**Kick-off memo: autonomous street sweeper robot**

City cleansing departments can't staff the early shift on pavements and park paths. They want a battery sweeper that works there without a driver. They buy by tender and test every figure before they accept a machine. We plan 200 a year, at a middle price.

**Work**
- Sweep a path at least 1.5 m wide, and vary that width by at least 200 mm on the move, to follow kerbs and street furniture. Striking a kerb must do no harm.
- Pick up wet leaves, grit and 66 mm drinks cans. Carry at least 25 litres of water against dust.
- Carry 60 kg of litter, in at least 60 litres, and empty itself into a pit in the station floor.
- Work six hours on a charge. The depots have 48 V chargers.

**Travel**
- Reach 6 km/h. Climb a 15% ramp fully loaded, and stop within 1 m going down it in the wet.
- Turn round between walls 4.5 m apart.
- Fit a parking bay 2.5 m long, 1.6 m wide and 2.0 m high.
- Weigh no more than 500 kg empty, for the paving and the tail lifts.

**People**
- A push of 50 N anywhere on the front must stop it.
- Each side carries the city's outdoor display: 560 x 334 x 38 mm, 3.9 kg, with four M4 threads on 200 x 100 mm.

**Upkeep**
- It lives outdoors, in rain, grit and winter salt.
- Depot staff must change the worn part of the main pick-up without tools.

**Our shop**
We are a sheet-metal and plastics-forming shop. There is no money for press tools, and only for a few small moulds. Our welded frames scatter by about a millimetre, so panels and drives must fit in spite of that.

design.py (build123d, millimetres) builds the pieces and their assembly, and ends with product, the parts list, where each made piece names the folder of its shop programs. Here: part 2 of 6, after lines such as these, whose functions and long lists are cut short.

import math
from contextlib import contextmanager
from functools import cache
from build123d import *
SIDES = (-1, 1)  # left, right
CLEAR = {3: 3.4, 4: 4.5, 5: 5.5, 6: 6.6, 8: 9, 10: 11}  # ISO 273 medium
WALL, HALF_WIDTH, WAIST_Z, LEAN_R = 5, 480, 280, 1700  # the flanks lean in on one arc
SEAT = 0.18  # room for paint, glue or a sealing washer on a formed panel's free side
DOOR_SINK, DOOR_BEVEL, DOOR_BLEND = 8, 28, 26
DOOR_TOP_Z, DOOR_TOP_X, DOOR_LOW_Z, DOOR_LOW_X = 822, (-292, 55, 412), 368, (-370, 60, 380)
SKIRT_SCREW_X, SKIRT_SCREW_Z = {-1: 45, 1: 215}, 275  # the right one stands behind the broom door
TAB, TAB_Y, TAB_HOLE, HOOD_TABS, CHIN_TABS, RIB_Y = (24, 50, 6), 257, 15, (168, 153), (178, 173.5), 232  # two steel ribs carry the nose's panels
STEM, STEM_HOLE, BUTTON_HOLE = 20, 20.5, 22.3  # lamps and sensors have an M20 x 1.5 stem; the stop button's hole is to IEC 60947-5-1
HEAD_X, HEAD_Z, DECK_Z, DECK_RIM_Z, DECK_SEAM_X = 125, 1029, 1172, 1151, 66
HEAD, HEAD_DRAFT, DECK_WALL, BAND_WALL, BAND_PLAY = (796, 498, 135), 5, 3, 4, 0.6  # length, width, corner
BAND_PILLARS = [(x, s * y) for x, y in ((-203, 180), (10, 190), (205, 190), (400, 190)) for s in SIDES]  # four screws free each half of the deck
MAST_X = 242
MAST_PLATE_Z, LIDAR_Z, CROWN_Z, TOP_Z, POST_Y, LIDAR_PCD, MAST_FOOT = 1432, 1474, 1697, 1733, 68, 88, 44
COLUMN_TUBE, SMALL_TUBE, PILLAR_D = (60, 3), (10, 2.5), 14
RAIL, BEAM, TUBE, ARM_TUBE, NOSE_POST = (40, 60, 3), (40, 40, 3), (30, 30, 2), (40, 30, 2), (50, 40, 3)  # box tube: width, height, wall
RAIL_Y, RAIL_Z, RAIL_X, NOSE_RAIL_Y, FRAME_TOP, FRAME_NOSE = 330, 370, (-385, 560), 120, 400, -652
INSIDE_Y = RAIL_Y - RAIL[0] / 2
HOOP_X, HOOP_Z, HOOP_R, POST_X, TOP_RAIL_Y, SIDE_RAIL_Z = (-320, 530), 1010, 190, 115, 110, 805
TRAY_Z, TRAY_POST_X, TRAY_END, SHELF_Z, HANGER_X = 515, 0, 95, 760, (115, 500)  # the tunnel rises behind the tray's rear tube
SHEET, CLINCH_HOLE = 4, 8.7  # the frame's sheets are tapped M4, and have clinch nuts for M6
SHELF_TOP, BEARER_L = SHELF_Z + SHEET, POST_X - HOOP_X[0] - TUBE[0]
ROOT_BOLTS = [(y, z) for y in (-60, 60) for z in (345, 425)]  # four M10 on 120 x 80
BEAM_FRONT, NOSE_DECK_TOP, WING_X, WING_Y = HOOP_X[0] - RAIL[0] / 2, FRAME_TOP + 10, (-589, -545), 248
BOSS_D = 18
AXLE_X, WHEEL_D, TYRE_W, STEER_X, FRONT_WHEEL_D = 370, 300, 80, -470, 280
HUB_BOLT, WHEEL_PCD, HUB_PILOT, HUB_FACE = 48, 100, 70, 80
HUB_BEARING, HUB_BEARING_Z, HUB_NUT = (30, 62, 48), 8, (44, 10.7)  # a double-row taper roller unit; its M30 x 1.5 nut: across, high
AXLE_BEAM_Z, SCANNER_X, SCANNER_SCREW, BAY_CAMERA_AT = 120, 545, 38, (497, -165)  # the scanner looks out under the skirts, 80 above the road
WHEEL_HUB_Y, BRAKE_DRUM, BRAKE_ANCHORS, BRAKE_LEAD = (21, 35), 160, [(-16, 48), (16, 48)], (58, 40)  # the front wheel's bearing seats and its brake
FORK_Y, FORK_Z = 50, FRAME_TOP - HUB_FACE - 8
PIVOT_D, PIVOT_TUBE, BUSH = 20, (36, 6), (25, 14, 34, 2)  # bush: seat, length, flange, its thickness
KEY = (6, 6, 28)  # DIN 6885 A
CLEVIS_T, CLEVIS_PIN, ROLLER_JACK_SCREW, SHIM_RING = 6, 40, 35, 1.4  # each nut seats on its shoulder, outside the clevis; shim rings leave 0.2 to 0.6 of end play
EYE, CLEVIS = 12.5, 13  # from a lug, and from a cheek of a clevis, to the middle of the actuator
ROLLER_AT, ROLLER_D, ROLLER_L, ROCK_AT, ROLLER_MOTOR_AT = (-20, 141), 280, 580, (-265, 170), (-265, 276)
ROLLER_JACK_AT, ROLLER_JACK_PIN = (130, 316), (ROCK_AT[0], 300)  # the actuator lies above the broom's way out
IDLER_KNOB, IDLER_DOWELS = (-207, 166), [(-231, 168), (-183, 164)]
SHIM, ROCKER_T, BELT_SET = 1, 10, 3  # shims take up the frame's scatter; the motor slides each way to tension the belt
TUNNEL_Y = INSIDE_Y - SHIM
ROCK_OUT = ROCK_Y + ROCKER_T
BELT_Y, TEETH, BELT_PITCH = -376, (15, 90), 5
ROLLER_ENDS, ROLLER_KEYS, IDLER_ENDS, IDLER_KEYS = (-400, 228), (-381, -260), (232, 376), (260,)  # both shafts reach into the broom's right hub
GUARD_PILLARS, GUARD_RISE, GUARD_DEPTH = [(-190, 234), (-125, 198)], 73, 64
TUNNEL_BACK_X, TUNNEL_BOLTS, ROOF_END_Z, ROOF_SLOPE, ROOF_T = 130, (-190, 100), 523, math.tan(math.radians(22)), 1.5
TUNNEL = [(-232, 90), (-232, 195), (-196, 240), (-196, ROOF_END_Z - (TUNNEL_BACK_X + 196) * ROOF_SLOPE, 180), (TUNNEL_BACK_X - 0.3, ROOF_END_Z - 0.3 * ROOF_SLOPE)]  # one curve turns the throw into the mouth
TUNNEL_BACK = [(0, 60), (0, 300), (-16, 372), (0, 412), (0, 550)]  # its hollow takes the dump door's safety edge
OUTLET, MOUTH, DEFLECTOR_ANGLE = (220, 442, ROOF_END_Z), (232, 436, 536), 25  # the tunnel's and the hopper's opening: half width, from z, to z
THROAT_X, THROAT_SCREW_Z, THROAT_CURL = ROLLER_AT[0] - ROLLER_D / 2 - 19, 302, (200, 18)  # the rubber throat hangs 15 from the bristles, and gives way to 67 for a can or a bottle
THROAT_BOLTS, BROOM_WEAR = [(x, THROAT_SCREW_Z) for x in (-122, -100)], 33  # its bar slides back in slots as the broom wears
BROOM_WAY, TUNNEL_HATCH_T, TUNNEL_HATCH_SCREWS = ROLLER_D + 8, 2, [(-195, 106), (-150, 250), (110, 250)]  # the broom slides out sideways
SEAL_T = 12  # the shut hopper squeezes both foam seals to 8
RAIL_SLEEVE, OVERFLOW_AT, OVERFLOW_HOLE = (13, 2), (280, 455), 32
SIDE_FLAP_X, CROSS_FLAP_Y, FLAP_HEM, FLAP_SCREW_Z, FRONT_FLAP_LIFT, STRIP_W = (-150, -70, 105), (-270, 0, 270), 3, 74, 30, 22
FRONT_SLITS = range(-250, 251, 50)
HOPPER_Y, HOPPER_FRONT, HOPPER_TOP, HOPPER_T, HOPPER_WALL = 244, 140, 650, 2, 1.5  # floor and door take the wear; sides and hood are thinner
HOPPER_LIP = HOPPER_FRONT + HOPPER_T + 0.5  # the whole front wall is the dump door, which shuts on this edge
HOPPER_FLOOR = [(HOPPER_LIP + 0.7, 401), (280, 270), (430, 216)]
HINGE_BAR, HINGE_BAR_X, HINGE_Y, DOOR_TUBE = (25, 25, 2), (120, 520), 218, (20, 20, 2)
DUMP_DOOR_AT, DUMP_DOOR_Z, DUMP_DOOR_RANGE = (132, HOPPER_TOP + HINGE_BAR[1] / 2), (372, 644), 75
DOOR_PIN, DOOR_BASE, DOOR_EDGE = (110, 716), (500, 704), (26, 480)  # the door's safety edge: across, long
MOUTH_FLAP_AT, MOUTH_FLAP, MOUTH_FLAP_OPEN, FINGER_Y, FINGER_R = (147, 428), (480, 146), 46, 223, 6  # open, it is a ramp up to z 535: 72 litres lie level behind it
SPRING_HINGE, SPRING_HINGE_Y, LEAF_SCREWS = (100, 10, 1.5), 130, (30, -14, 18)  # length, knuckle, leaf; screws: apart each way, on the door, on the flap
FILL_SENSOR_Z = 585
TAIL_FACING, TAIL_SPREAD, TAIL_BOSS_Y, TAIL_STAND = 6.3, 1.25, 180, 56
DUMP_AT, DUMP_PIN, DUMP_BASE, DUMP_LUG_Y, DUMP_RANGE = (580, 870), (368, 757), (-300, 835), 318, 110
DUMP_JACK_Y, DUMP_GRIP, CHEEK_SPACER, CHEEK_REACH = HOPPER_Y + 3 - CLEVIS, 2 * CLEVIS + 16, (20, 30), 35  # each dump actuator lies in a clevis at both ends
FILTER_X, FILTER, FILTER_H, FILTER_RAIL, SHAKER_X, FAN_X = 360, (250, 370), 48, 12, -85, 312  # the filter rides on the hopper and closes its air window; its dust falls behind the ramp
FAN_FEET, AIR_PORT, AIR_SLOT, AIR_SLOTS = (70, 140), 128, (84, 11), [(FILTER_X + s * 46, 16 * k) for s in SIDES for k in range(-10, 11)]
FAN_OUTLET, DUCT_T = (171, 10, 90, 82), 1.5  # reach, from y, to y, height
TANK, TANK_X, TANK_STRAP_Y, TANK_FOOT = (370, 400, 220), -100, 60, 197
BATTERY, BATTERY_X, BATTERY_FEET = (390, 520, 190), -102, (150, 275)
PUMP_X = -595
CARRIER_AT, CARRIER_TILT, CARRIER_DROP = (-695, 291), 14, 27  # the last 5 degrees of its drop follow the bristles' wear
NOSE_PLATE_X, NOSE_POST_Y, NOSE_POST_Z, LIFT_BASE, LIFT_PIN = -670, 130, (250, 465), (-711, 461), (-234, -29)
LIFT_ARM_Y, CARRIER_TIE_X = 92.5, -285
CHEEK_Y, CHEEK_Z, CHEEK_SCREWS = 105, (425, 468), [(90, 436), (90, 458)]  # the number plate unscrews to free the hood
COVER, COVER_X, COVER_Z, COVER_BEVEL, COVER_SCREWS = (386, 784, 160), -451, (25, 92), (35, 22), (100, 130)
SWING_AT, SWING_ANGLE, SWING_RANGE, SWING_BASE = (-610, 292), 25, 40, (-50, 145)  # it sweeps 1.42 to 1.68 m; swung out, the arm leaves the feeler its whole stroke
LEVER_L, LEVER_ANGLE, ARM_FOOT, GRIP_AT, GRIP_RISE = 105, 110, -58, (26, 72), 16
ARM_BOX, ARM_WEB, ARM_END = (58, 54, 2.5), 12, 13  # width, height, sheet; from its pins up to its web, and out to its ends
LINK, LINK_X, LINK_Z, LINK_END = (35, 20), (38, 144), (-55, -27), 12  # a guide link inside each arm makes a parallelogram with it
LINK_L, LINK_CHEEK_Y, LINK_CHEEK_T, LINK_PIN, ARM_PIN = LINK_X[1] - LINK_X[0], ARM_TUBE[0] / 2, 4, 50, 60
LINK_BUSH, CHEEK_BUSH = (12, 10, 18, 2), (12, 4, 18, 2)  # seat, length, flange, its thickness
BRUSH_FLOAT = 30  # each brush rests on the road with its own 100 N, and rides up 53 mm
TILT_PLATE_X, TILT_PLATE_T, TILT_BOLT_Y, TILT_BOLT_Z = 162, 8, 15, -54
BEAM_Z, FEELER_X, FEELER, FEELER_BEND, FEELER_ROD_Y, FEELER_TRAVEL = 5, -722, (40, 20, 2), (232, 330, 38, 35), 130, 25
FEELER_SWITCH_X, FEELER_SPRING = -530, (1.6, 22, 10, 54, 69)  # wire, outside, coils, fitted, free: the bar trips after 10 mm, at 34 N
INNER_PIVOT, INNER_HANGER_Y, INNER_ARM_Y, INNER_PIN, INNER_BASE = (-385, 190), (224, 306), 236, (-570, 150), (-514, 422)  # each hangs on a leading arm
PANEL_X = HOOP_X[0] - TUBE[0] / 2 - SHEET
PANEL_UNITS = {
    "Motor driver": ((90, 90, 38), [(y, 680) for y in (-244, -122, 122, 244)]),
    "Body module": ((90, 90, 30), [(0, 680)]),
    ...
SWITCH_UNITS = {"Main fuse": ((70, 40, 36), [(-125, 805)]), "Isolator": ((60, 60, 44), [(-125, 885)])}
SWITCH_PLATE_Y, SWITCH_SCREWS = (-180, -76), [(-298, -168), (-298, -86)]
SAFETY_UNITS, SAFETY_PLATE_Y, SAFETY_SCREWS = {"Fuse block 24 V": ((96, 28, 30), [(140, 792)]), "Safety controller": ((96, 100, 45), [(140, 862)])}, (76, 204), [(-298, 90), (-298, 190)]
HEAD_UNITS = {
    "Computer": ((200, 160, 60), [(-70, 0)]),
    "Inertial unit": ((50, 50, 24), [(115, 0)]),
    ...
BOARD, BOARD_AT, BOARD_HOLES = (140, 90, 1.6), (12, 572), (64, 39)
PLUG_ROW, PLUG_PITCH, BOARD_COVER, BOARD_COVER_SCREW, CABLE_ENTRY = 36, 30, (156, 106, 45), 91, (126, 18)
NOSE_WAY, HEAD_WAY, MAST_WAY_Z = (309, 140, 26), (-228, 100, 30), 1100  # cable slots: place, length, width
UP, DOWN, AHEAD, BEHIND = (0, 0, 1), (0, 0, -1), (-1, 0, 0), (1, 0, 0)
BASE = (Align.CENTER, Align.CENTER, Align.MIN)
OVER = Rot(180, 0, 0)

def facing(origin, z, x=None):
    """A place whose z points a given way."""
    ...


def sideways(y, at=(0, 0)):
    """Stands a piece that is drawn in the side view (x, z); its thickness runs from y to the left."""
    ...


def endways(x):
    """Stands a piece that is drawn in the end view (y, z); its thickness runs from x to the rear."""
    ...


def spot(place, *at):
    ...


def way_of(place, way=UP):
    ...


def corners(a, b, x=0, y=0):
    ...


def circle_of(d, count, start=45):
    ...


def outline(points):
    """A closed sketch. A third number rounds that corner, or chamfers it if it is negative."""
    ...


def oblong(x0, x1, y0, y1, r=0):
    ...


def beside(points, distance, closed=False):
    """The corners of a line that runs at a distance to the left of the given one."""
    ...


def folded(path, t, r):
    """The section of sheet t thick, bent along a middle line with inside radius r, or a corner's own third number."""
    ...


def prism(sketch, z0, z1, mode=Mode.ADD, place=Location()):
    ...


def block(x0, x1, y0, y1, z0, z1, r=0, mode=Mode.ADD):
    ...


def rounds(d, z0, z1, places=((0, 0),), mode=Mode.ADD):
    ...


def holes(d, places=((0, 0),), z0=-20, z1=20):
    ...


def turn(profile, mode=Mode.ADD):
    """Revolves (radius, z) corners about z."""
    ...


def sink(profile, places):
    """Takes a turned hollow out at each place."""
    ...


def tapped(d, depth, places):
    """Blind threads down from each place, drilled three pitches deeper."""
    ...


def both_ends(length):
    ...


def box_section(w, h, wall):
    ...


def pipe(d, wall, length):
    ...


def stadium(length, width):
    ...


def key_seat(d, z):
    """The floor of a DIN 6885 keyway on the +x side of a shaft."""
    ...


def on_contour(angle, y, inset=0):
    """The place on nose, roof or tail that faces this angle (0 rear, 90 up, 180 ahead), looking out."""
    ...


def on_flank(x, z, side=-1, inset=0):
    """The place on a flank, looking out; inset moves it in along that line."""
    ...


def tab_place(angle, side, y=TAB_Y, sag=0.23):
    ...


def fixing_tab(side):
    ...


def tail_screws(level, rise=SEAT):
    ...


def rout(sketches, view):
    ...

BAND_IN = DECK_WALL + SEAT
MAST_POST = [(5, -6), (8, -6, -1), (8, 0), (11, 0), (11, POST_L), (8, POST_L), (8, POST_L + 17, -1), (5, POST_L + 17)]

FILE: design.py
def make_mast_post():
    """Hollow, for the upper lidar's lead; M16 x 1.5 at the top."""
    with BuildPart() as part:
        turn(MAST_POST)
    return part.part


def make_lidar_spacer():
    with BuildPart() as part:
        pipe(*SMALL_TUBE, LIDAR_Z - MAST_PLATE_Z - 6)
    return part.part


def pillar(length):
    with BuildPart() as part:
        rounds(PILLAR_D, 0, length)
        tapped(5, 14, both_ends(length))
    return part.part


def make_band_pillar():
    return pillar(DECK_Z - BAND_IN - BAND_WALL - HEAD_Z)


# ======== Frame


def box_tube(section, length, drilled=()):
    """A length of box tube; drilled lists cross holes as (diameter, distance along, way)."""
    with BuildPart() as part:
        prism(box_section(*section), 0, length)
        for d, z, way in drilled:
            holes(d, [facing((0, 0, z), way)], -40, 40)
    return part.part


def make_rail():
    return box_tube(RAIL, RAIL_X[1] - RAIL_X[0], [(RAIL_SLEEVE[0] + 0.2, x - RAIL_X[0], BEHIND) for x in TUNNEL_BOLTS])


def make_rail_sleeve():
    with BuildPart() as part:
        pipe(*RAIL_SLEEVE, RAIL[0])
    return part.part


def make_shelf_bearer():
    return box_tube(TUBE, BEARER_L)


def make_cross_beam():
    return box_tube(RAIL, 2 * INSIDE_Y)


def make_nose_rail():
    return box_tube(RAIL, BEAM_FRONT - FRAME_NOSE)


def make_axle_beam():
    return box_tube(BEAM, 2 * (INSIDE_Y - 10))


def make_cross_tube():
    return box_tube(TUBE, 2 * RAIL_Y - TUBE[0])


def make_long_tube():
    return box_tube(TUBE, HOOP_X[1] - HOOP_X[0] - TUBE[0])


def make_tray_post():
    return box_tube(TUBE, TRAY_Z - FRAME_TOP)


def make_shelf_hanger():
    return box_tube(TUBE, HOOP_Z - TUBE[1] / 2 - SHELF_TOP)


def make_hoop():
    with BuildPart() as part:
        with BuildLine() as path:
            FilletPolyline((-RAIL_Y, FRAME_TOP), (-RAIL_Y, HOOP_Z), (RAIL_Y, HOOP_Z), (RAIL_Y, FRAME_TOP), radius=HOOP_R)
        sweep(facing((-RAIL_Y, FRAME_TOP, 0), (0, 1, 0)) * box_section(*TUBE), path.wire())
    return part.part


def hub_seat(x, y):
    holes(HUB_PILOT + 0.3, [(x, y)])
    holes(CLEAR[8], corners(HUB_BOLT, HUB_BOLT, x, y))


def make_axle_plate():
    with BuildPart() as part:
        block(AXLE_X - 128, AXLE_X + 128, 72, FRAME_TOP - 12, 0, 10, 20)
        block(AXLE_X - 85, AXLE_X + 85, 230, 335, 0, 10, 25, Mode.SUBTRACT)
        hub_seat(AXLE_X, WHEEL_D / 2)
    return part.part


def make_nose_deck():
    """It runs back to the cross beam, and keeps the front wheel's spray off the electrics."""
    half = [(FRAME_NOSE, 128), (WING_X[0], 128, 20), *((x, WING_Y, 4) for x in WING_X), (WING_X[1], 128, 20), (BEAM_FRONT + 6, 128, 10)]
    with BuildPart() as part:
        prism(outline([(p[0], -p[1], *p[2:]) for p in half] + half[::-1]), 0, 10)
        hub_seat(STEER_X, 0)
        holes(5, [(PUMP_X + s * 32, 0) for s in SIDES])
    return part.part


def make_end_plate():
    with BuildPart() as part:
        block(-148, 148, 325, 445, 0, 10, 10)
        holes(10, ROOT_BOLTS)
        block(-40, 40, 350, 420, 0, 10, 20, Mode.SUBTRACT)
    return part.part


def make_scanner_bracket():
    """It roofs the scanner against spilt litter."""
    with BuildPart() as part:
        block(-88, 58, -58, 58, 0, SHEET, 10)
        holes(CLEAR[5], corners(SCANNER_SCREW, SCANNER_SCREW))
    return part.part


def make_battery_tray():
    with BuildPart() as part:
        block(HOOP_X[0], TRAY_END, -300, 300, 0, SHEET, 5)
        for x, y in corners(90, 120, BATTERY_X):
            block(x - 70, x + 70, y - 95, y + 95, 0, SHEET, 25, Mode.SUBTRACT)
        holes(CLINCH_HOLE, corners(*BATTERY_FEET, BATTERY_X))
    return part.part


def make_shelf():
    with BuildPart() as part:
        block(HOOP_X[0], HANGER_X[1] + 22, -205, 205, 0, SHEET, 5)
        holes(110, [(FAN_X, 0)])
        holes(CLINCH_HOLE, corners(*FAN_FEET, FAN_X))
        holes(STEM_HOLE, [BAY_CAMERA_AT])
        for x in (FAN_X - 125, FAN_X + 122):
            for y0, y1 in ((-185, -135), (-85, 85), (135, 185)):
                block(x - 32, x + 32, y0, y1, 0, SHEET, 15, Mode.SUBTRACT)
        for x in (TANK_X - 90, TANK_X + 90):
            for y0, y1 in ((-185, -135), (-80, 80), (135, 185)):
                block(x - 70, x + 70, y0, y1, 0, SHEET, 20, Mode.SUBTRACT)
        holes(4, SWITCH_SCREWS + SAFETY_SCREWS + corners(TANK_FOOT, TANK_STRAP_Y, TANK_X))
    return part.part


def unit_ears(units):
    return [(a + s * (size[0] / 2 + 8), b) for size, places in units.values() for a, b in places for s in SIDES]


def make_head_plate():
    length, width, corner = HEAD
    with BuildPart() as part:
        block(HEAD_X - length / 2 + 2, HEAD_X + length / 2 - 2, -width / 2 + 2, width / 2 - 2, 0, SHEET, corner - 2)
        for s in SIDES:
            for x0, x1 in ((-170, -20), (40, 190), (220, 370)):
                block(x0, x1, s * 135, s * 220, 0, SHEET, 25, Mode.SUBTRACT)
            block(40, 170, s * 38, s * 88, 0, SHEET, 20, Mode.SUBTRACT)
            block(425, 480, s * 135, s * 175, 0, SHEET, 18, Mode.SUBTRACT)
        block(-160, 20, -72, 72, 0, SHEET, 25, Mode.SUBTRACT)
        prism(Pos(HEAD_WAY[0], 0) * Rot(0, 0, 90) * stadium(*HEAD_WAY[1:]), 0, SHEET, Mode.SUBTRACT)
        holes(CLINCH_HOLE, corners(MAST_FOOT, MAST_FOOT, MAST_X))
        holes(CLEAR[5], BAND_PILLARS)
        holes(4, unit_ears(HEAD_UNITS))
    return part.part


def make_electrics_panel():
    with BuildPart() as part:
        block(-308, 308, FRAME_TOP + 14, SHELF_Z - 12, 0, SHEET, 8)
        holes(4, unit_ears(PANEL_UNITS) + [(BOARD_AT[0] + s * BOARD_COVER_SCREW, BOARD_AT[1]) for s in SIDES])
        holes(4.2, corners(*BOARD_HOLES, *BOARD_AT))
    return part.part


def lug(points, t, d, *pins):
    with BuildPart() as part:
        prism(outline(points), 0, t)
        holes(d, pins)
    return part.part


def make_hopper_lug():
    (x, z), back = DUMP_AT, HOOP_X[1] + TUBE[0] / 2
    return lug([(back, z - 50), (x + 25, z - 22, 20), (x + 25, z + 25, 20), (back, z + 25)], 6, PIVOT_D + 0.3, DUMP_AT)


def make_dump_jack_lug():
    (x, z), front, back, foot = DUMP_BASE, HOOP_X[0] - 11, HOOP_X[0] + TUBE[0] / 2, SHELF_Z - TUBE[1] + 4
    return lug([(front, SHELF_Z), (back, SHELF_Z), (back, foot), (x + 6, foot, 8), (x + 18, z + 18, 16), (front, z + 18, 16)], 8, 12.2, DUMP_BASE)


def make_roller_jack_lug():
    (x, z), top = ROLLER_JACK_AT, RAIL_Z - RAIL[1] / 2
    return lug([(x - 13, top), (x - 13, z - 13, 10), (x + 13, z - 13, 10), (x + 35, top)], 8, 10.1, ROLLER_JACK_AT)


def make_skirt_tab():
    z, top = SKIRT_SCREW_Z, RAIL_Z - RAIL[1] / 2
    with BuildPart() as part:
        prism(outline([(-11, top), (-11, z - 11, 10), (11, z - 11, 10), (38, top)]), 0, 6)
    return part.part


def make_panel_tab():
    with BuildPart() as part:
        block(-TAB[0] / 2, TAB[0] / 2, -TAB[1] / 2, TAB[1] / 2, 0, TAB[2], 3)
        holes(5, [(0, s * TAB_HOLE) for s in SIDES])
    return part.part


def make_nose_rib():
    """Stands on the nose deck's wing and leans on the front hoop; each tab lies on a flat of its edge."""
    flats = []
    for tab in [*(tab_place(angle, 1) for angle in CHIN_TABS + HOOD_TABS), fixing_tab(1)]:
        y = (RIB_Y + SHEET - tab.position.Y) / way_of(tab, (0, 1, 0)).Y
        flats += [(p.X, p.Z) for p in (spot(tab, s * (TAB[0] / 2 + 1), y, 0) for s in SIDES)]
    back, hoop, foot = beside(flats, -34), HOOP_X[0] - TUBE[0] / 2, WING_X[1] - 4
    leg = [(back[4][0], NOSE_DECK_TOP + 45, 15), (foot, NOSE_DECK_TOP + 16, 5), (foot, NOSE_DECK_TOP), (back[3][0] + 6, NOSE_DECK_TOP, 15)]
    with BuildPart() as part:
        prism(outline([*flats, (hoop, HOOP_Z - 15), (hoop, HOOP_Z - 40), (*back[8], 40), (*back[6], 200), *leg, (*back[0], 8)]), 0, SHEET)
    return part.part


def upright(units, span, top, feet):
    """A bent plate that holds units up under the hatch."""
    (y0, y1), x = span, PANEL_X + SHEET / 2
    with BuildPart() as part:
        prism(folded([(x, top), (x, SHELF_TOP + SHEET / 2), (feet[0][0] + 8, SHELF_TOP + SHEET / 2)], SHEET, 6), 0, y1 - y0, place=sideways(y1))
        holes(4, [endways(PANEL_X) * Pos(*at) for at in unit_ears(units)])
        holes(CLEAR[4], feet, SHELF_TOP, SHELF_TOP + SHEET)
    return part.part


def make_switch_plate():
    return upright(SWITCH_UNITS, SWITCH_PLATE_Y, unit_ears(SWITCH_UNITS)[-1][1] + 35, SWITCH_SCREWS)


def make_safety_plate():
    return upright(SAFETY_UNITS, SAFETY_PLATE_Y, unit_ears(SAFETY_UNITS)[-1][1] + 35, SAFETY_SCREWS)


def boss(place, wall):
    """A welded stud from a frame face out to a panel: its place, length and mitre."""
    out = way_of(place)
    lean = out.get_angle(wall.z_dir)
    across = (out * out.dot(wall.z_dir) - wall.z_dir).normalized().cross(out)
    return facing(place.position, out, tuple(across)), (place.position - wall.origin).dot(wall.z_dir) / out.dot(wall.z_dir), lean


def flank_boss(x, z, side, sunk, face_y):
    return boss(on_flank(x, z, side, sunk + WALL + 0.03), Plane((0, side * face_y, 0), z_dir=(0, side, 0)))


def upper_boss(x=0, side=-1):
    return flank_boss(x, DOOR_TOP_Z, side, DOOR_SINK + SEAT, RAIL_Y + TUBE[0] / 2)


def lower_boss(x=0, side=-1):
    return flank_boss(x, DOOR_LOW_Z, side, DOOR_SINK + SEAT, RAIL_Y + RAIL[0] / 2)


def skirt_boss(side=-1):
    return flank_boss(SKIRT_SCREW_X[side], SKIRT_SCREW_Z, side, 0, RAIL_Y + 14)


HOPPER_BACK = Plane(on_contour(TAIL_FACING, 0, TAIL_STAND))


def tail_bosses():
    return [boss(p, HOPPER_BACK) for level in (1, -1) for p in tail_screws(level, -WALL - 0.03)]


def stud(_, length, mitre):
    with BuildPart() as part:
        rounds(BOSS_D, -length - 10, 0)
        split(bisect_by=Plane(Pos(0, 0, -length) * Rot(mitre, 0, 0)))
        tapped(5, 14, [(0, 0)])
    return part.part


def make_upper_boss():
    return stud(*upper_boss())


def make_lower_boss():
    return stud(*lower_boss())


def make_skirt_boss():
    return stud(*skirt_boss())


def make_tail_boss():
    return stud(*tail_bosses()[0])


# ======== Hubs and fork. One hub serves both rear wheels and the steering


HUB_HOUSING = [(31, -3, -0.5), (HUB_PILOT / 2, -3, -0.5), (HUB_PILOT / 2, 0), (78, 0, -1), (78, 12, -1), (40, 12), (40, 66, -1), (26, 66, -0.5), (26, 56), (31, 56)]
SPINDLE = [(0, -52), (10.98, -52, -1), (10.98, -8), (15.005, -8, -1), (15.005, 56, 2), (20, 56, -0.5)]  # 30 k6 under the bearing
SPINDLE += [(20, 68, 2), (61, 68, -1), (61, HUB_FACE, -1), (15, HUB_FACE), (15, HUB_FACE + 4, -1), (0, HUB_FACE + 4)]  # the flange and its pilot
HUB_GROOVE = (65, HUB_BEARING_Z - 2.15, HUB_BEARING_Z)  # DIN 472 for a 62 bore
SPINDLE_GROOVE, SPINDLE_KEY = (27.7, HUB_BEARING_Z - 2, HUB_BEARING_Z + 2), -31  # DIN 76 relief behind the nut's thread


def turned(profile):
    with BuildPart() as part:
        turn(profile)
    return part.part


def groove(d, z0, z1):
    turn([(d / 2, z0), (d, z0), (d, z1), (d / 2, z1)], Mode.SUBTRACT)


def make_hub_housing():
    with BuildPart() as part:
        turn(HUB_HOUSING)  # seats for the 30 x 62 x 48 bearing and a 40 x 52 x 7 lip seal
        holes(HUB_GROOVE[0], z0=HUB_GROOVE[1], z1=HUB_GROOVE[2])
        holes(CLEAR[8], corners(HUB_BOLT, HUB_BOLT))
    return part.part


def make_spindle():
    with BuildPart() as part:
        turn(SPINDLE)
        groove(*SPINDLE_GROOVE)
        prism(stadium(KEY[2], KEY[0]), 0, 5, Mode.SUBTRACT, key_seat(22, SPINDLE_KEY))
        holes(10, circle_of(WHEEL_PCD, 4), 60, HUB_FACE)
    return part.part


def make_fork_crown():
    with BuildPart() as part:
        block(-60, 60, -FORK_Y - 16, FORK_Y + 16, 0, 8, 8)
        holes(30.3)
        holes(CLEAR[10], circle_of(WHEEL_PCD, 4))
    return part.part


def make_fork_leg():
    z = FRONT_WHEEL_D / 2
    with BuildPart() as part:
        prism(outline([(-52, FORK_Z), (-24, z - 26, 22), (24, z - 26, 22), (52, FORK_Z)]), 0, 8)
        holes(PIVOT_D + 0.3, [(0, z)])
        holes(CLEAR[8], [(x, z + rise) for x, rise in BRAKE_ANCHORS])
    return part.part


SHAFTS = {"axle": 2 * (FORK_Y + 8) - 1, "hopper": 2 * (DUMP_LUG_Y + 2), "carrier": 2 * NOSE_POST_Y + NOSE_POST[1], "rock": 2 * ROCK_OUT - 1, "inner": INNER_HANGER_Y[1] - INNER_HANGER_Y[0]}


def shaft_profile(length):
    return [(0, 0), (PIVOT_D / 2, 0, -0.5), (PIVOT_D / 2, length, -0.5), (0, length)]


def shaft(length):
    """Ground bar, tapped M8 at both ends."""
    turn(shaft_profile(length))
    tapped(8, 16, both_ends(length))


def make_front_axle():
    with BuildPart() as part:
        shaft(SHAFTS["axle"])
    return part.part


def make_hopper_shaft():
    with BuildPart() as part:
        shaft(SHAFTS["hopper"])
    return part.part


def make_carrier_shaft():
    with BuildPart() as part:
        shaft(SHAFTS["carrier"])
    return part.part


def make_inner_shaft():
    with BuildPart() as part:
        shaft(SHAFTS["inner"])
    return part.part


WHEEL_SPACER, DISTANCE_TUBE = ([(10.2, 0), (12.5, 0, -0.3), (12.5, length, -0.3), (10.2, length)] for length in (FORK_Y - WHEEL_HUB_Y[1], 2 * WHEEL_HUB_Y[0]))


def make_wheel_spacer():
    return turned(WHEEL_SPACER)


def make_distance_tube():
    """Faced to the hub's shoulders within 0.05. The axle is 1 short, so its screws clamp legs, spacer, inner rings and this tube, and nothing passes through the balls."""
    return turned(DISTANCE_TUBE)


def make_end_washer():
    with BuildPart() as part:
        rounds(32, 0, 3)
        holes(CLEAR[8])
    return part.part


PIVOT_BUSH = [(10.1, -BUSH[1]), (BUSH[0] / 2 + 0.04, -BUSH[1], -0.5), (BUSH[0] / 2 + 0.04, 0), (BUSH[2] / 2, 0), (BUSH[2] / 2, BUSH[3]), (10.1, BUSH[3], -0.5)]


def make_pivot_bush():
    return turned(PIVOT_BUSH)


# ======== Tunnel and roller

ROCK_SLOT, ROCK_PLAY, ROCK_LEAD = (14, 16), 0.08, 0.5  # broached in each arm; the roller is set level in its bearings' bolt holes
ROCK_SET = 0.3  # degrees by which each slot is turned, so that the arms lie in line when the roller's weight has taken up the play
ROCK_FLAT, ROCK_FLAT_L = (ROCK_SLOT[0] - ROCK_PLAY) / 2, ROCKER_T - 0.5  # two flats turn each arm; its end screw clamps it to their shoulders


def roof_z(x):
    return ROOF_END_Z - (TUNNEL_BACK_X - x) * ROOF_SLOPE

def make_tunnel_side():
    (x, z), front, throat, back, bolt = ROCK_AT, TUNNEL[0][0] - 6, TUNNEL[2][0] - 4, TUNNEL_BACK_X + 2, TUNNEL_BOLTS[0] - 22
    ear = [(front, z + 28), (x - 28, z + 28, 24), (x - 28, z - 28, 24), (front, z - 45, 10)]
    with BuildPart() as part:
        prism(outline([(front, 60), (back, 60), (back, roof_z(back) + 4), (bolt, roof_z(bolt) + 4, 15), (bolt, 350, 10), (throat, 325, 10), (throat, TUNNEL[2][1] + 4, 10), *ear]), 0, 3)
        holes(BROOM_WAY, [ROLLER_AT])
        block(ROLLER_AT[0] - BROOM_WAY / 2, ROLLER_AT[0] + BROOM_WAY / 2, 0, ROLLER_AT[1], 0, 3, mode=Mode.SUBTRACT)
        holes(27, [ROCK_AT])
        holes(CLEAR[8], [(x, RAIL_Z) for x in TUNNEL_BOLTS])
        holes(CLINCH_HOLE, TUNNEL_HATCH_SCREWS + THROAT_BOLTS)
    return part.part


def make_tunnel_hatch():
    """Broom door, idler plate and the right hatch come off by six knobs, without tools; the broom then pulls off its shaft."""
    x, front = ROLLER_AT[0], TUNNEL[0][0]
    slot = [(x - 20, 60), (x - 20, 218, 14), (x + 16, 218, 14), (x + 16, 60)]
    with BuildPart() as part:
        prism(outline([(front, 60, 3), *slot, (TUNNEL_BACK_X, 60, 3), (TUNNEL_BACK_X, 291, 40), (-60, 291, 20), (-172, 262, 20), (front, 140, 20)]), 0, TUNNEL_HATCH_T)
        holes(CLEAR[6], TUNNEL_HATCH_SCREWS)
        holes(CLEAR[5], [(a, FLAP_SCREW_Z) for a in SIDE_FLAP_X])
    return part.part


def make_tunnel_roof():
    with BuildPart() as part:
        prism(folded(TUNNEL, ROOF_T, 3), -TUNNEL_Y + 3, TUNNEL_Y - 3)
        holes(CLEAR[5], [facing((TUNNEL[0][0], FLAP_SCREW_Z + FRONT_FLAP_LIFT, y), AHEAD) for y in CROSS_FLAP_Y])
    return part.part


def make_tunnel_back():
    face = endways(TUNNEL_BACK_X)
    with BuildPart() as part:
        prism(folded([(TUNNEL_BACK_X + 1 + x, z) for x, z in TUNNEL_BACK], 2, 3), -TUNNEL_Y + 3, TUNNEL_Y - 3, place=sideways(0))
        rout([oblong(-OUTLET[0], OUTLET[0], *OUTLET[1:], 3)], face)
        holes(CLEAR[5], [face * Pos(y, FLAP_SCREW_Z) for y in CROSS_FLAP_Y])
        holes(OVERFLOW_HOLE, [face * Pos(*OVERFLOW_AT)])
    return part.part


DEFLECTOR_RUN = Vector(1, 0).rotate(Axis.Z, DEFLECTOR_ANGLE)
DEFLECTOR_X = TUNNEL_BACK_X - 2 * DEFLECTOR_RUN.Y


def make_deflector():
    """Hangs from the roof, and leads what the broom's end throws into the outlet."""
    length = (TUNNEL_Y - 3 - OUTLET[0] - 2 * DEFLECTOR_RUN.X) / DEFLECTOR_RUN.Y
    rear, front = (roof_z(DEFLECTOR_X - a * DEFLECTOR_RUN.X) - ROOF_T / 2 * math.hypot(1, ROOF_SLOPE) for a in (0, length))
    with BuildPart() as part:
        prism(outline([(0, OUTLET[1] - 20), (length, front - 60), (length, front), (0, rear)]), 0, 2)
    return part.part


FLAP_SHUT = facing((MOUTH_FLAP_AT[0], 0, MOUTH_FLAP_AT[1]), BEHIND)
FLAP_OPEN = FLAP_SHUT * Rot(MOUTH_FLAP_OPEN, 0, 0)


def make_flap_finger():
    """Reaches through the hopper's mouth, and pushes its flap open as the hopper comes home."""
    tip, root = spot(FLAP_OPEN, 0, 45, -SPRING_HINGE[1] / 2 - FINGER_R), TUNNEL_BACK_X + 2
    with BuildPart() as part:
        prism(outline([(root, tip.Z - 16), (root + 16, tip.Z - FINGER_R, 10), (tip.X, tip.Z - FINGER_R), (tip.X, tip.Z + FINGER_R), (root, tip.Z + FINGER_R)]), 0, 4)
        rounds(2 * FINGER_R, 0, 4, [(tip.X, tip.Z)])
    return part.part


def bush_sleeve(length):
    with BuildPart() as part:
        rounds(PIVOT_TUBE[0], 0, length)
        holes(BUSH[0], z1=length)
    return part.part


def make_rock_sleeve():
    return bush_sleeve(10)


def strip(x0, x1, t, screws, hang=STRIP_W / 2):
    """A rubber flap or its clamping strip, counted from its row of screws."""
    with BuildPart() as part:
        block(x0, x1, -hang, STRIP_W / 2, 0, t, 2)
        holes(CLEAR[5], [(x, 0) for x in screws])
    return part.part


def make_side_flap():
    return strip(TUNNEL[0][0], TUNNEL_BACK_X, 4, SIDE_FLAP_X, FLAP_SCREW_Z - FLAP_HEM)


def make_side_strip():
    return strip(TUNNEL[0][0], TUNNEL_BACK_X, 2, SIDE_FLAP_X)


def make_cross_flap():
    return strip(-TUNNEL_Y + 6, TUNNEL_Y - 6, 4, CROSS_FLAP_Y, FLAP_SCREW_Z - FLAP_HEM)


def make_front_flap():
    """It reaches the road and keeps the throw in; its slit fingers let litter under."""
    half, hem = TUNNEL_Y - 6, FLAP_HEM - FLAP_SCREW_Z - FRONT_FLAP_LIFT
    with BuildPart() as part:
        add(strip(-half, half, 2, CROSS_FLAP_Y, -hem))
        for y in FRONT_SLITS:
            block(y - 1.5, y + 1.5, hem - 5, -STRIP_W, 0, 2, 1, Mode.SUBTRACT)
    return part.part


def curl(hang, radius, angle, tail):
    """The middle line of a moulded flap, counted from its row of screws; its hem curls toward z."""
    corner = Vector(-hang - (radius + 2) * math.tan(math.radians(angle / 2)), 2)
    hem = corner + Vector(corner.X + hang - tail, 0).rotate(Axis.Z, -angle)
    return [(STRIP_W / 2, 2), (corner.X, corner.Y, radius), (hem.X, hem.Y)]


THROAT_LINE, RETURN_LINE = curl(THROAT_SCREW_Z - ROLLER_AT[1], *THROAT_CURL, 10), curl(STRIP_W / 2 + 1, 32, 45, 22)


def curled_flap(line):
    with BuildPart() as part:
        prism(folded(line, 4, line[1][2]), 10 - TUNNEL_Y, TUNNEL_Y - 10, place=endways(0))
        holes(CLEAR[5], [(y, 0) for y in CROSS_FLAP_Y])
    return part.part


def make_throat_flap():
    """Below the axle it follows the bristles round."""
    return curled_flap(THROAT_LINE)


def make_return_flap():
    """Turns what falls behind the broom back into its bristles."""
    return curled_flap(RETURN_LINE)


def make_throat_bar():
    x, y, (first, _), (last, _) = THROAT_X - 1.5, TUNNEL_Y - 4.5, *THROAT_BOLTS
    with BuildPart() as part:
        prism(folded([(last + 12, -y), (x, -y), (x, y), (last + 12, y)], 3, 4), THROAT_SCREW_Z - 14, THROAT_SCREW_Z + 14)
        holes(CLEAR[5], [endways(x) * Pos(a, THROAT_SCREW_Z) for a in CROSS_FLAP_Y])
        rout([Pos((first + last - BROOM_WEAR) / 2, THROAT_SCREW_Z) * stadium(last - first + BROOM_WEAR + CLEAR[6], CLEAR[6])], sideways(0))
    return part.part


def make_cross_strip():
    return strip(-TUNNEL_Y + 10, TUNNEL_Y - 10, 2, CROSS_FLAP_Y)


def rock_hole(side, stock):
    """stock: what the blank keeps on each flat for the broach."""
    with BuildSketch() as keyed:
        Circle(PIVOT_D / 2 + 0.1)
        Rectangle(*ROCK_SLOT)
        Rectangle(ROCK_SLOT[0] - 2 * stock, 2 * PIVOT_D, mode=Mode.INTERSECT)
    prism(Pos(*ROCK_AT) * Rot(0, 0, side * ROCK_SET) * keyed.sketch, 0, ROCKER_T, Mode.SUBTRACT)


def roller_arm(root):
    """A plate that runs from the corners of its root to the seat of a roller bearing."""
    x, z = ROLLER_AT
    prism(outline([(x - 70, z - 34, 60), (x + 62, z - 34, 20), (x + 62, z + 34, 20), *root]), 0, ROCKER_T)
    block(x - 15, x + 15, 0, z + 15, 0, ROCKER_T, 14, Mode.SUBTRACT)  # the shaft drops out with its bearing on
    holes(10, [(x + s * 45, z) for s in SIDES])  # UCFL204


def make_drive_arm(stock=0):
    x, z = ROLLER_MOTOR_AT
    along = Rot(0, 0, math.degrees(math.atan2(ROLLER_AT[1] - z, ROLLER_AT[0] - x)))
    with BuildPart() as part:
        prism(belt_loop(14), 0, ROCKER_T)  # closes the back of the belt guard
        roller_arm([(x + 20, z + 48, 40), (x - 48, z + 48, 40), (x - 48, z - 30, 40), (ROCK_AT[0] - 24, ROCK_AT[1] - 22, 18)])
        rock_hole(-1, stock)
        for (a, b), d in [((0, 0), 30.3), *((at, 7.2) for at in circle_of(70, 4))]:
            prism(Pos(x + a, z + b) * along * stadium(d + 2 * BELT_SET, d), 0, ROCKER_T, Mode.SUBTRACT)
        holes(CLEAR[5], GUARD_PILLARS)
    return part.part


def make_idler_arm(stock=0):
    """It ends short of the broom's way out, and stays on its shaft and its actuator when the broom is changed."""
    (x, z), top, end = ROCK_AT, ROLLER_JACK_PIN[1] + 15, ROLLER_AT[0] - BROOM_WAY / 2 - 5
    with BuildPart() as part:
        prism(outline([(x - 24, z - 24, 18), (end, z - 26, 8), (end, z + 18, 8), (x + 24, z + 22, 20), (x + 15, top, 13), (x - 15, top, 13)]), 0, ROCKER_T)
        rock_hole(1, stock)
        holes(10.1, [ROLLER_JACK_PIN])
        holes(10, [IDLER_KNOB])
        holes(8, IDLER_DOWELS)
    return part.part


def make_idler_plate():
    """Comes off with its bearing and stub shaft; two dowels bring the broom back level."""
    x, z = IDLER_DOWELS[0]
    with BuildPart() as part:
        roller_arm([(x - 14, z + 20, 8), (x - 14, z - 20, 8), (x + 60, z - 24, 40)])
        holes(CLEAR[10], [IDLER_KNOB])
        holes(8.05, IDLER_DOWELS)
    return part.part


def make_rock_shaft():
    length, root = SHAFTS["rock"], -ROCK_FLAT_L
    flat = outline([(ROCK_FLAT - ROCK_LEAD, 0), (ROCK_FLAT, -ROCK_LEAD), (ROCK_FLAT, root), (PIVOT_D, root), (PIVOT_D, 0)])
    with BuildPart() as part:
        shaft(length)
        for end in both_ends(length):
            for side in (0, 180):
                prism(flat, -PIVOT_D, PIVOT_D, Mode.SUBTRACT, end * Rot(0, 0, side) * sideways(0))
    return part.part


ROLLER_SHAFT, IDLER_SHAFT = ([(0, a), (10, a, -1), (10, b, -1), (0, b)] for a, b in (ROLLER_ENDS, IDLER_ENDS))


def keyed_shaft(profile, keys):
    with BuildPart() as part:
        turn(profile)
        for z in keys:
            prism(stadium(KEY[2], KEY[0]), 0, 5, Mode.SUBTRACT, key_seat(20, z))
    return part.part


def make_roller_shaft():
    return keyed_shaft(ROLLER_SHAFT, ROLLER_KEYS)


def make_idler_shaft():
    return keyed_shaft(IDLER_SHAFT, IDLER_KEYS)


def pulley_radius(teeth):
    return teeth * BELT_PITCH / (2 * math.pi) - 0.57  # HTD 5M


def belt_loop(extra):
    """The outline that wraps both pulleys."""
    a, b = Vector(ROLLER_MOTOR_AT), Vector(ROLLER_AT)
    small, large = (pulley_radius(n) + extra for n in TEETH)
    along = (b - a).normalized()
    left, right = (along.rotate(Axis.Z, s * math.degrees(math.acos((small - large) / (b - a).length))) for s in SIDES)
    with BuildSketch() as sketch:
        with BuildLine():
            ThreePointArc(a + left * small, a - along * small, a + right * small)
            ThreePointArc(b + left * large, b + along * large, b + right * large)
            for way in (left, right):
                Line(a + way * small, b + way * large)
        make_face()
    return sketch.sketch


def belt_guard(inset):
    mouth, lid = Pos(0, 0, -GUARD_DEPTH - 12 - inset) * belt_loop(14 - inset), Pos(0, 0, DECK_WALL - inset) * belt_loop(9 - inset)
    with BuildPart() as part:
        loft([mouth, lid], ruled=True)
        fillet(part.edges().group_by(Axis.Z)[-1], 7 - inset)
    return part.part


def make_belt_guard():
    with BuildPart() as part:
        add(belt_guard(0))
        split(bisect_by=Plane.XY.offset(-GUARD_DEPTH))
        add(belt_guard(DECK_WALL), mode=Mode.SUBTRACT)
        holes(CLEAR[5], GUARD_PILLARS)
    return part.part


def make_guard_pillar():
    return pillar(GUARD_RISE)


# ======== Hopper, filter box and tank


def hopper_back(z, inset=0):
    """The point of the hopper's leaning back wall at this height."""
    return HOPPER_BACK.origin.X - ((z - HOPPER_BACK.origin.Z) * HOPPER_BACK.z_dir.Z + inset) / HOPPER_BACK.z_dir.X, z


def make_hopper_side():
    floor = [(max(x - 2, HOPPER_LIP), z - 2) for x, z in HOPPER_FLOOR]
    with BuildPart() as part:
        prism(outline([*floor, hopper_back(floor[-1][1]), (*hopper_back(HOPPER_TOP), 3), (HOPPER_LIP, HOPPER_TOP, 3)]), 0, HOPPER_WALL)
    return part.part


def make_hopper_floor():
    with BuildPart() as part:
        prism(folded([*HOPPER_FLOOR, hopper_back(HOPPER_FLOOR[-1][1], HOPPER_WALL + 0.15)], HOPPER_T, 2), -HOPPER_Y + HOPPER_WALL, HOPPER_Y - HOPPER_WALL)
    return part.part


def air_port(extra=0):
    half = AIR_PORT / 2 + extra
    return oblong(FAN_X - half, FAN_X + half, -half, half, 10)


FILL_SENSOR = facing((hopper_back(FILL_SENSOR_Z, HOPPER_WALL)[0], 0, FILL_SENSOR_Z), -HOPPER_BACK.z_dir)  # its beam runs forward to the ramp's crest


def make_hopper_hood():
    half = HOPPER_WALL / 2
    path = [(HOPPER_FLOOR[0][0], HOPPER_TOP - 12), (HOPPER_LIP + 20, HOPPER_TOP - half), hopper_back(HOPPER_TOP - half, half), hopper_back(HOPPER_FLOOR[-1][1] - 2, half)]
    with BuildPart() as part:
        prism(folded(path, HOPPER_WALL, 2), -HOPPER_Y + HOPPER_WALL, HOPPER_Y - HOPPER_WALL)
        for at in AIR_SLOTS:  # a grid that keeps coarse litter out of the filter's pleats
            prism(stadium(*AIR_SLOT), -5, 5, Mode.SUBTRACT, sideways(HOPPER_TOP, at))
        holes(STEM_HOLE, [sideways(0).inverse() * FILL_SENSOR])
    return part.part


def leaf_screws(moving):
    return [(s * SPRING_HINGE_Y + k * LEAF_SCREWS[0], LEAF_SCREWS[1 + moving]) for s in SIDES for k in SIDES]


def make_dump_door():
    """Its edges lap the hopper's sides. With the hopper tipped it is the bottom, and opens 484 x 235."""
    x, y = HOPPER_FRONT + HOPPER_T / 2, HOPPER_Y + 3
    with BuildPart() as part:
        prism(folded([(x + 22, -y), (x, -y), (x, y), (x + 22, y)], HOPPER_T, 2), *DUMP_DOOR_Z)
        prism(oblong(-MOUTH[0], MOUTH[0], *MOUTH[1:], 10), -5, 5, Mode.SUBTRACT, endways(HOPPER_FRONT))
        holes(CLEAR[5], [FLAP_SHUT * Pos(*at) for at in leaf_screws(moving=False)])
    return part.part


def make_mouth_flap():
    """Hinged at the sill. The tunnel's fingers hold it open; its two hinges, 1.2 Nm against 0.6 of weight, shut it in the first 5 degrees of a dump."""
    (width, length), r = MOUTH_FLAP, SPRING_HINGE[1] / 2
    with BuildPart() as part:
        block(-width / 2, width / 2, r, r + length, -r, HOPPER_T - r, 3)
        holes(CLEAR[5], leaf_screws(moving=True))
    return part.part


def make_door_safety_edge():
    """It wraps the door's free edge, which leads both when the door shuts and when the hopper returns."""
    d, length = DOOR_EDGE
    with BuildPart() as part:
        Cylinder(d / 2, length)
        block(-HOPPER_T / 2, HOPPER_T / 2, 2, d, -length, length, mode=Mode.SUBTRACT)
    return part.part


def make_door_tube():
    return box_tube(DOOR_TUBE, 2 * HOPPER_Y)


def make_hinge_bar():
    return box_tube(HINGE_BAR, HINGE_BAR_X[1] - HINGE_BAR_X[0], [(10.2, DUMP_DOOR_AT[0] - HINGE_BAR_X[0], BEHIND)])


def door_ear(top, *pins):
    """Stands on the door's tube and laps its front."""
    front, z = HOPPER_FRONT - DOOR_TUBE[0], DUMP_DOOR_Z[1]
    return lug([(front - 10, z - 16, 4), (front, z - 16), (front, z), (HOPPER_FRONT, z), (HOPPER_FRONT + 5, z + 12, 10), *top], CLEVIS_T, 10.3, DUMP_DOOR_AT, *pins)


def make_door_ear():
    x, z = DUMP_DOOR_AT
    return door_ear([(x + 13, z + 14, 10), (x - 18, z + 14, 14)])


def make_door_crank():
    x, z = DOOR_PIN
    return door_ear([(DUMP_DOOR_AT[0] + 13, DUMP_DOOR_AT[1] + 6, 10), (x + 9, z + 11, 10), (x - 12, z + 11, 11)], DOOR_PIN)


def make_door_jack_lug():
    (x, z), foot = DOOR_BASE, HOPPER_TOP + 6
    return lug([(x - 50, foot, 3), (x + 14, foot, 3), (x + 14, z + 13, 12), (x - 12, z + 13, 10), (x - 16, z - 24, 6), (x - 50, z - 30, 3)], CLEVIS_T, 10.3, DOOR_BASE)


def make_hopper_pad():
    """Spreads an arm's load into the thin side."""
    with BuildPart() as part:
        block(320, 500, 420, HOPPER_TOP - 12, 0, 3, 25)
    return part.part


def make_hopper_arm():
    (x, z), (px, pz) = DUMP_AT, DUMP_PIN
    with BuildPart() as part:
        prism(outline([(x + 26, z + 32, 24), (px - 12, z - 12, 50), (px - 22, pz - 10, 80), (385, 450, 18), (430, 450, 18), (px + 50, pz - 20, 60), (px + 50, z - 50, 20), (x + 33, z - 25, 24)]), 0, 10)
        holes(PIVOT_TUBE[0] + 0.3, [DUMP_AT])
        holes(12.2, [DUMP_PIN])
    return part.part


def make_arm_cheek():
    (x, z), back, half = DUMP_PIN, DUMP_PIN[0] + CHEEK_REACH + CHEEK_SPACER[0] / 2 + 4, CHEEK_SPACER[1] / 2 + 4
    return lug([(x - 17, z - half, 16), (back, z - half, 3), (back, z + half, 3), (x - 17, z + half, 16)], CLEVIS_T, 12.2, DUMP_PIN)


def make_cheek_spacer():
    with BuildPart() as part:
        Box(*CHEEK_SPACER, 2 * CLEVIS, align=BASE)
    return part.part


JACK_PIN = [(0, -DUMP_GRIP - 4.5), (6, -DUMP_GRIP - 4.5, -1), (6, 0), (9, 0), (9, 2, -0.5), (0, 2)]
JACK_PIN_GROOVE = (9, -DUMP_GRIP - 1.65, -DUMP_GRIP - 0.5)  # DIN 6799


def make_dump_pin():
    with BuildPart() as part:
        turn(JACK_PIN)
        groove(*JACK_PIN_GROOVE)
    return part.part


TORQUE_TUBE_L = 2 * (DUMP_LUG_Y - 4.5 - BUSH[3])


def make_torque_tube():
    with BuildPart() as part:
        pipe(*PIVOT_TUBE, TORQUE_TUBE_L)
        sink([(0, 0), (BUSH[0] / 2, 0), (BUSH[0] / 2, -16), (0, -16 - 0.3 * BUSH[0])], both_ends(TORQUE_TUBE_L))
    return part.part


def make_mouth_seal():
    with BuildPart() as part:
        block(-MOUTH[0] - 12, MOUTH[0] + 12, MOUTH[1] - 12, MOUTH[2] + 12, 0, SEAL_T, 10)
        block(-MOUTH[0], MOUTH[0], *MOUTH[1:], 0, SEAL_T, 10, Mode.SUBTRACT)
    return part.part


def make_air_seal():
    with BuildPart() as part:
        prism(air_port(14), 0, SEAL_T)
        prism(air_port(), 0, SEAL_T, Mode.SUBTRACT)
    return part.part


TROUGH_X, TROUGH_Y, TROUGH_TOP, TROUGH_T = (FILTER_X - FILTER[0] / 2, FILTER_X + FILTER[0] / 2), FILTER[1] / 2 + 1, SHELF_Z - 8, 1.5  # inside; its top presses the air seal
TROUGH_SHOULDER = HOPPER_TOP + FILTER_H + FILTER_RAIL + 6
TROUGH = [(TROUGH_X[0], TROUGH_TOP), (FAN_X + 90, TROUGH_TOP), (TROUGH_X[1] + TROUGH_T, TROUGH_SHOULDER), (TROUGH_X[1] + TROUGH_T, HOPPER_TOP)]  # its back slopes, to swing out under the roof
FILTER_RAILS = [(s * (TROUGH_Y - FILTER_RAIL / 2), HOPPER_TOP + FILTER_H + FILTER_RAIL / 2) for s in SIDES]
SHAKER_WAY = (-90, HOPPER_TOP + FILTER_H + 22)


def make_filter_trough():
    """It lies upside down on the hopper's hood."""
    with BuildPart() as part:
        prism(folded(beside(TROUGH, -TROUGH_T / 2), TROUGH_T, 2), -TROUGH_Y, TROUGH_Y, place=sideways(0))
        rout([air_port()], Location())
    return part.part


def make_filter_rail():
    """Holds the filter down on its gasket, and takes the cover's screw."""
    with BuildPart() as part:
        Box(FILTER_RAIL, FILTER_RAIL, FILTER[0], align=BASE)
        tapped(5, 18, [(0, 0, FILTER[0])])
    return part.part


def make_filter_end():
    with BuildPart() as part:
        prism(outline([*TROUGH, (TROUGH_X[0], HOPPER_TOP)]), 0, TROUGH_T)
    return part.part


def make_filter_cover():
    with BuildPart() as part:
        block(-TROUGH_Y - 4, TROUGH_Y + 4, HOPPER_TOP + 0.5, TROUGH_TOP, 0, 2, 3)
        holes(CLEAR[5], FILTER_RAILS)
        holes(20, [SHAKER_WAY])
    return part.part


DUCT_X, DUCT_Y, DUCT_H = FAN_X + FAN_OUTLET[0] + 1, FAN_OUTLET[2] + DUCT_T, FAN_OUTLET[3]
DUCT_ENDS = [round(on_contour(angle, DUCT_Y, WALL + 1.5).position.X) for angle in (8.85, 9.52)]  # of its floor and its top


def duct_plan(end):
    return outline([(DUCT_X, DUCT_Y), (DUCT_X, FAN_OUTLET[1] - 4), (DUCT_ENDS[1] - 4, -DUCT_Y - 6), (end, -DUCT_Y - 6), (end, DUCT_Y)])


def make_exhaust_duct():
    """Top and right side of the duct, which widens from the fan's outlet to the holes in the roof's rear wall."""
    floor, top, y = SHELF_TOP + DUCT_T, SHELF_TOP + DUCT_H - DUCT_T / 2, DUCT_Y - DUCT_T / 2
    low, high = DUCT_ENDS
    with BuildPart() as part:
        prism(folded([(y, floor), (y, top), (-2 * DUCT_Y, top)], DUCT_T, DUCT_T), DUCT_X, low, place=endways(0))
        prism(duct_plan(low), SHELF_TOP, HOOP_Z, Mode.INTERSECT)
        rout([outline([(low, floor + 5), (low, top + 5), (high, top + 5), (high, top - 5)])], sideways(0))
    return part.part


def make_duct_floor():
    with BuildPart() as part:
        prism(duct_plan(DUCT_ENDS[0]), 0, DUCT_T)
    return part.part


DUCT_FLARE = Vector(DUCT_ENDS[1] - DUCT_X, -DUCT_Y - FAN_OUTLET[1])


def make_duct_side():
    length, height = round(DUCT_FLARE.length) - 1, DUCT_H - 2 * DUCT_T
    with BuildPart() as part:
        prism(outline([(0, 0), (length + 11, 0), (length, height), (0, height)]), 0, DUCT_T)
    return part.part


TANK_WALL, TANK_GROOVE = 5, 6
TANK_PORTS = [sideways(-TANK[1] / 2, (120, TANK[2] - 40)), facing((-TANK[0] / 2, 0, 56), AHEAD)]  # filler and outlet; it holds 28 litres
TANK_VENT = Pos(-10, 154, TANK[2]) * Rot(0, 0, 90)  # vent and overflow, 19 bore: the filler's 12 litres a minute leave under 0.012 bar


@cache
def tank(inset):
    length, width, height = TANK
    shift = 0.28 * inset
    half = [(TANK_STRAP_Y - 23 - shift, 0), (TANK_STRAP_Y - 13 - shift, TANK_GROOVE), (TANK_STRAP_Y + 13 + shift, TANK_GROOVE), (TANK_STRAP_Y + 23 + shift, 0), (width / 2 - inset, 0)]
    with BuildPart() as part:
        for y, sunk in [(-y, d) for y, d in half[::-1]] + half:
            with BuildSketch(Plane(sideways(y, (0, height / 2)))):
                RectangleRounded(length - 2 * (sunk + inset), height - 2 * (sunk + inset), 40 - sunk - inset)
        loft(ruled=True)
        ends = part.edges().group_by(Axis.Y)
        fillet(ends[0] + ends[-1], 25 - inset)
    return part.part


def make_water_tank():
    with BuildPart() as part:
        add(tank(0))
        add(tank(TANK_WALL), mode=Mode.SUBTRACT)
        holes(20, TANK_PORTS, -10, 10)
        holes(OVERFLOW_HOLE, [TANK_VENT], -10, 10)
    return part.part


def make_tank_strap():
    x, top = TANK[0] / 2 - TANK_GROOVE + 0.9, TANK[2] - TANK_GROOVE + 0.75
    half = [(TANK_FOOT + 12, 0.75), (x, 0.75), (x, top, 40 - TANK_GROOVE)]
    with BuildPart() as part:
        prism(folded([(-p[0], *p[1:]) for p in half] + half[::-1], 1.5, 2), -12.5, 12.5, place=sideways(0))
        holes(CLEAR[4], [(s * TANK_FOOT, 0) for s in SIDES])
    return part.part


# ======== Nose bracket, carrier and brushes


def make_nose_plate():
    with BuildPart() as part:
        block(-156, 156, NOSE_POST_Z[0] - 3, NOSE_POST_Z[1] + 5, 0, 8, 10)
        holes(CLEAR[10], ROOT_BOLTS)
        holes(6, [(s * y, z) for s in SIDES for y, z in CHEEK_SCREWS])
        prism(Pos(0, NOSE_WAY[0]) * stadium(*NOSE_WAY[1:]), 0, 8, Mode.SUBTRACT)
    return part.part


def make_nose_post():
    return box_tube(NOSE_POST, NOSE_POST_Z[1] - NOSE_POST_Z[0], [(PIVOT_D + 0.25, CARRIER_AT[1] - NOSE_POST_Z[0], (0, 1, 0))])


CHEEK_FRONT = [(-706, 480), (-672, 649)]


def make_nose_cheek():
    with BuildPart() as part:
        prism(outline([(-710, CHEEK_Z[0]), *((NOSE_PLATE_X, z) for z in CHEEK_Z), (-693, 484, 10), (-676, 560), (-650, 649, 3), (*CHEEK_FRONT[1], 3), CHEEK_FRONT[0]]), 0, 4)
    return part.part


def make_number_plate():
    with BuildPart() as part:
        block(-CHEEK_Y, CHEEK_Y, 0, 95, 0, 3)
    return part.part


def make_cheek_foot():
    with BuildPart() as part:
        block(CHEEK_Y - 28, CHEEK_Y, *CHEEK_Z, 0, 4)
        holes(CLEAR[6], CHEEK_SCREWS)
    return part.part


def make_lift_jack_lug():
    x, z = LIFT_BASE
    return lug([(NOSE_PLATE_X, z - 25), (NOSE_PLATE_X, z + 6), (x - 13, z + 16, 11), (x - 13, z - 11, 11)], CLEVIS_T, 10.3, LIFT_BASE)


def make_pivot_block():
    with BuildPart() as part:
        block(-ARM_TUBE[0] / 2, ARM_TUBE[0] / 2, -ARM_TUBE[1] / 2, ARM_TUBE[1] / 2, -17, 30)
        holes(BUSH[0], [Rot(90, 0, 0)])
    return part.part


def make_lift_arm():
    return box_tube(ARM_TUBE, -SWING_AT[0] - ARM_TUBE[0] / 2 - 30)


def make_carrier_tie():
    return box_tube(ARM_TUBE, 2 * LIFT_ARM_Y - ARM_TUBE[1])


def make_carrier_lug():
    (x, z), face = LIFT_PIN, CARRIER_TIE_X + ARM_TUBE[1] / 2
    return lug([(face, 16), (face, -16), (x - 6, z - 14, 10), (x + 14, z - 14, 12), (x + 14, z + 10, 10)], CLEVIS_T, 10.3, LIFT_PIN)


def make_outrigger():
    x, y = SWING_BASE
    with BuildPart() as part:
        block(x - 13, x + 13, -y - 13, y + 13, 0, 8, 12)
        holes(8, [(x, s * y) for s in SIDES])
    return part.part


FRONT_BEAM_Y = SWING_AT[1] + 24


def make_front_beam():
    pins = [(PIVOT_D, FRONT_BEAM_Y + s * SWING_AT[1], (0, 1, 0)) for s in SIDES]
    return box_tube(ARM_TUBE, 2 * FRONT_BEAM_Y, pins + [(16, FRONT_BEAM_Y + s * FEELER_ROD_Y, BEHIND) for s in SIDES])


def make_carrier_plate():
    with BuildPart() as part:
        block(SWING_AT[0], COVER_X + 122, -149, 149, 0, 3, 20)
        block(COVER_X - 125, COVER_X + 95, -70, 70, 0, 3, 25, Mode.SUBTRACT)
        holes(CLEAR[5], corners(*COVER_SCREWS, COVER_X))
        holes(12.5, [(FEELER_SWITCH_X, s * FEELER_ROD_Y) for s in SIDES])
    return part.part


ARM_TOP = ARM_FOOT + ARM_TUBE[1]
SWING_PIN = [(0, ARM_FOOT - 2.3), (10, ARM_FOOT - 2.3, -0.5), (10, ARM_TOP + 2), (16, ARM_TOP + 2), (16, -10), (10.04, -10), (10.04, 20, -1), (0, 20)]


def make_swing_pin():
    with BuildPart() as part:
        turn(SWING_PIN)
        tapped(8, 16, [Pos(0, 0, SWING_PIN[0][1]) * OVER, Pos(0, 0, SWING_PIN[-1][1])])
    return part.part


def make_swing_arm():
    """A box that is open below, counted from its root pin; its sides are cut back round the guide link's screws."""
    (width, height, t), end = ARM_BOX, LINK_L + ARM_END
    y, web, hem = (width - t) / 2, ARM_WEB + t / 2, ARM_WEB + t - height
    side = [(-ARM_END, height), (-ARM_END, -ARM_END, 12), (11, -ARM_END, 6), (11, hem, 4), (LINK_L - 26, hem, 4), (LINK_L - 26, -ARM_END, 6), (end, -ARM_END, 12), (end, height)]
    with BuildPart() as part:
        prism(folded([(-y, -height), (-y, web), (y, web), (y, -height)], t, t), -height, end + height, place=endways(0))
        prism(outline(side), -width, width, Mode.INTERSECT, sideways(0))
        holes(10, [sideways(0, (x, 0)) for x in (0, LINK_L)], -width, width)
    return part.part


def make_guide_link():
    with BuildPart() as part:
        block(-LINK[0] / 2, LINK[0] / 2, -LINK[1] / 2, LINK[1] / 2, -LINK_END, LINK_L + LINK_END)
        holes(LINK_BUSH[0], [facing((0, 0, z), BEHIND) for z in (0, LINK_L)])
    return part.part


LINK_LOW, LINK_TOP = LINK_Z[0] - ARM_END, LINK_Z[1] + ARM_WEB
TILT_BOLTS = [(s * TILT_BOLT_Y, TILT_BOLT_Z) for s in SIDES]

def cheek(points, x):
    """It holds the guide link's screw, and a bush for the arm's."""
    with BuildPart() as part:
        prism(outline(points), 0, LINK_CHEEK_T)
        for d, z in zip((10, CHEEK_BUSH[0]), LINK_Z):
            holes(d, [(x, z)])
    return part.part


def make_root_cheek():
    """The arm's web lies on its top edge while the brush hangs free, and meets the slope of its notch at the end of the float."""
    x, lift = LINK_X[0], math.radians(BRUSH_FLOAT)
    knee = x - ARM_WEB * math.tan(lift / 2)
    notch = [(knee, LINK_TOP, 20), (knee - 18, LINK_TOP - 18 * math.tan(lift), 3), (knee - 25, LINK_TOP, 3)]
    return cheek([(-28, ARM_FOOT, 3), (x - ARM_END, LINK_LOW, 20), (x + 26, LINK_LOW, 4), (x + 26, LINK_TOP, 2), *notch, (-28, LINK_TOP, 3)], x)
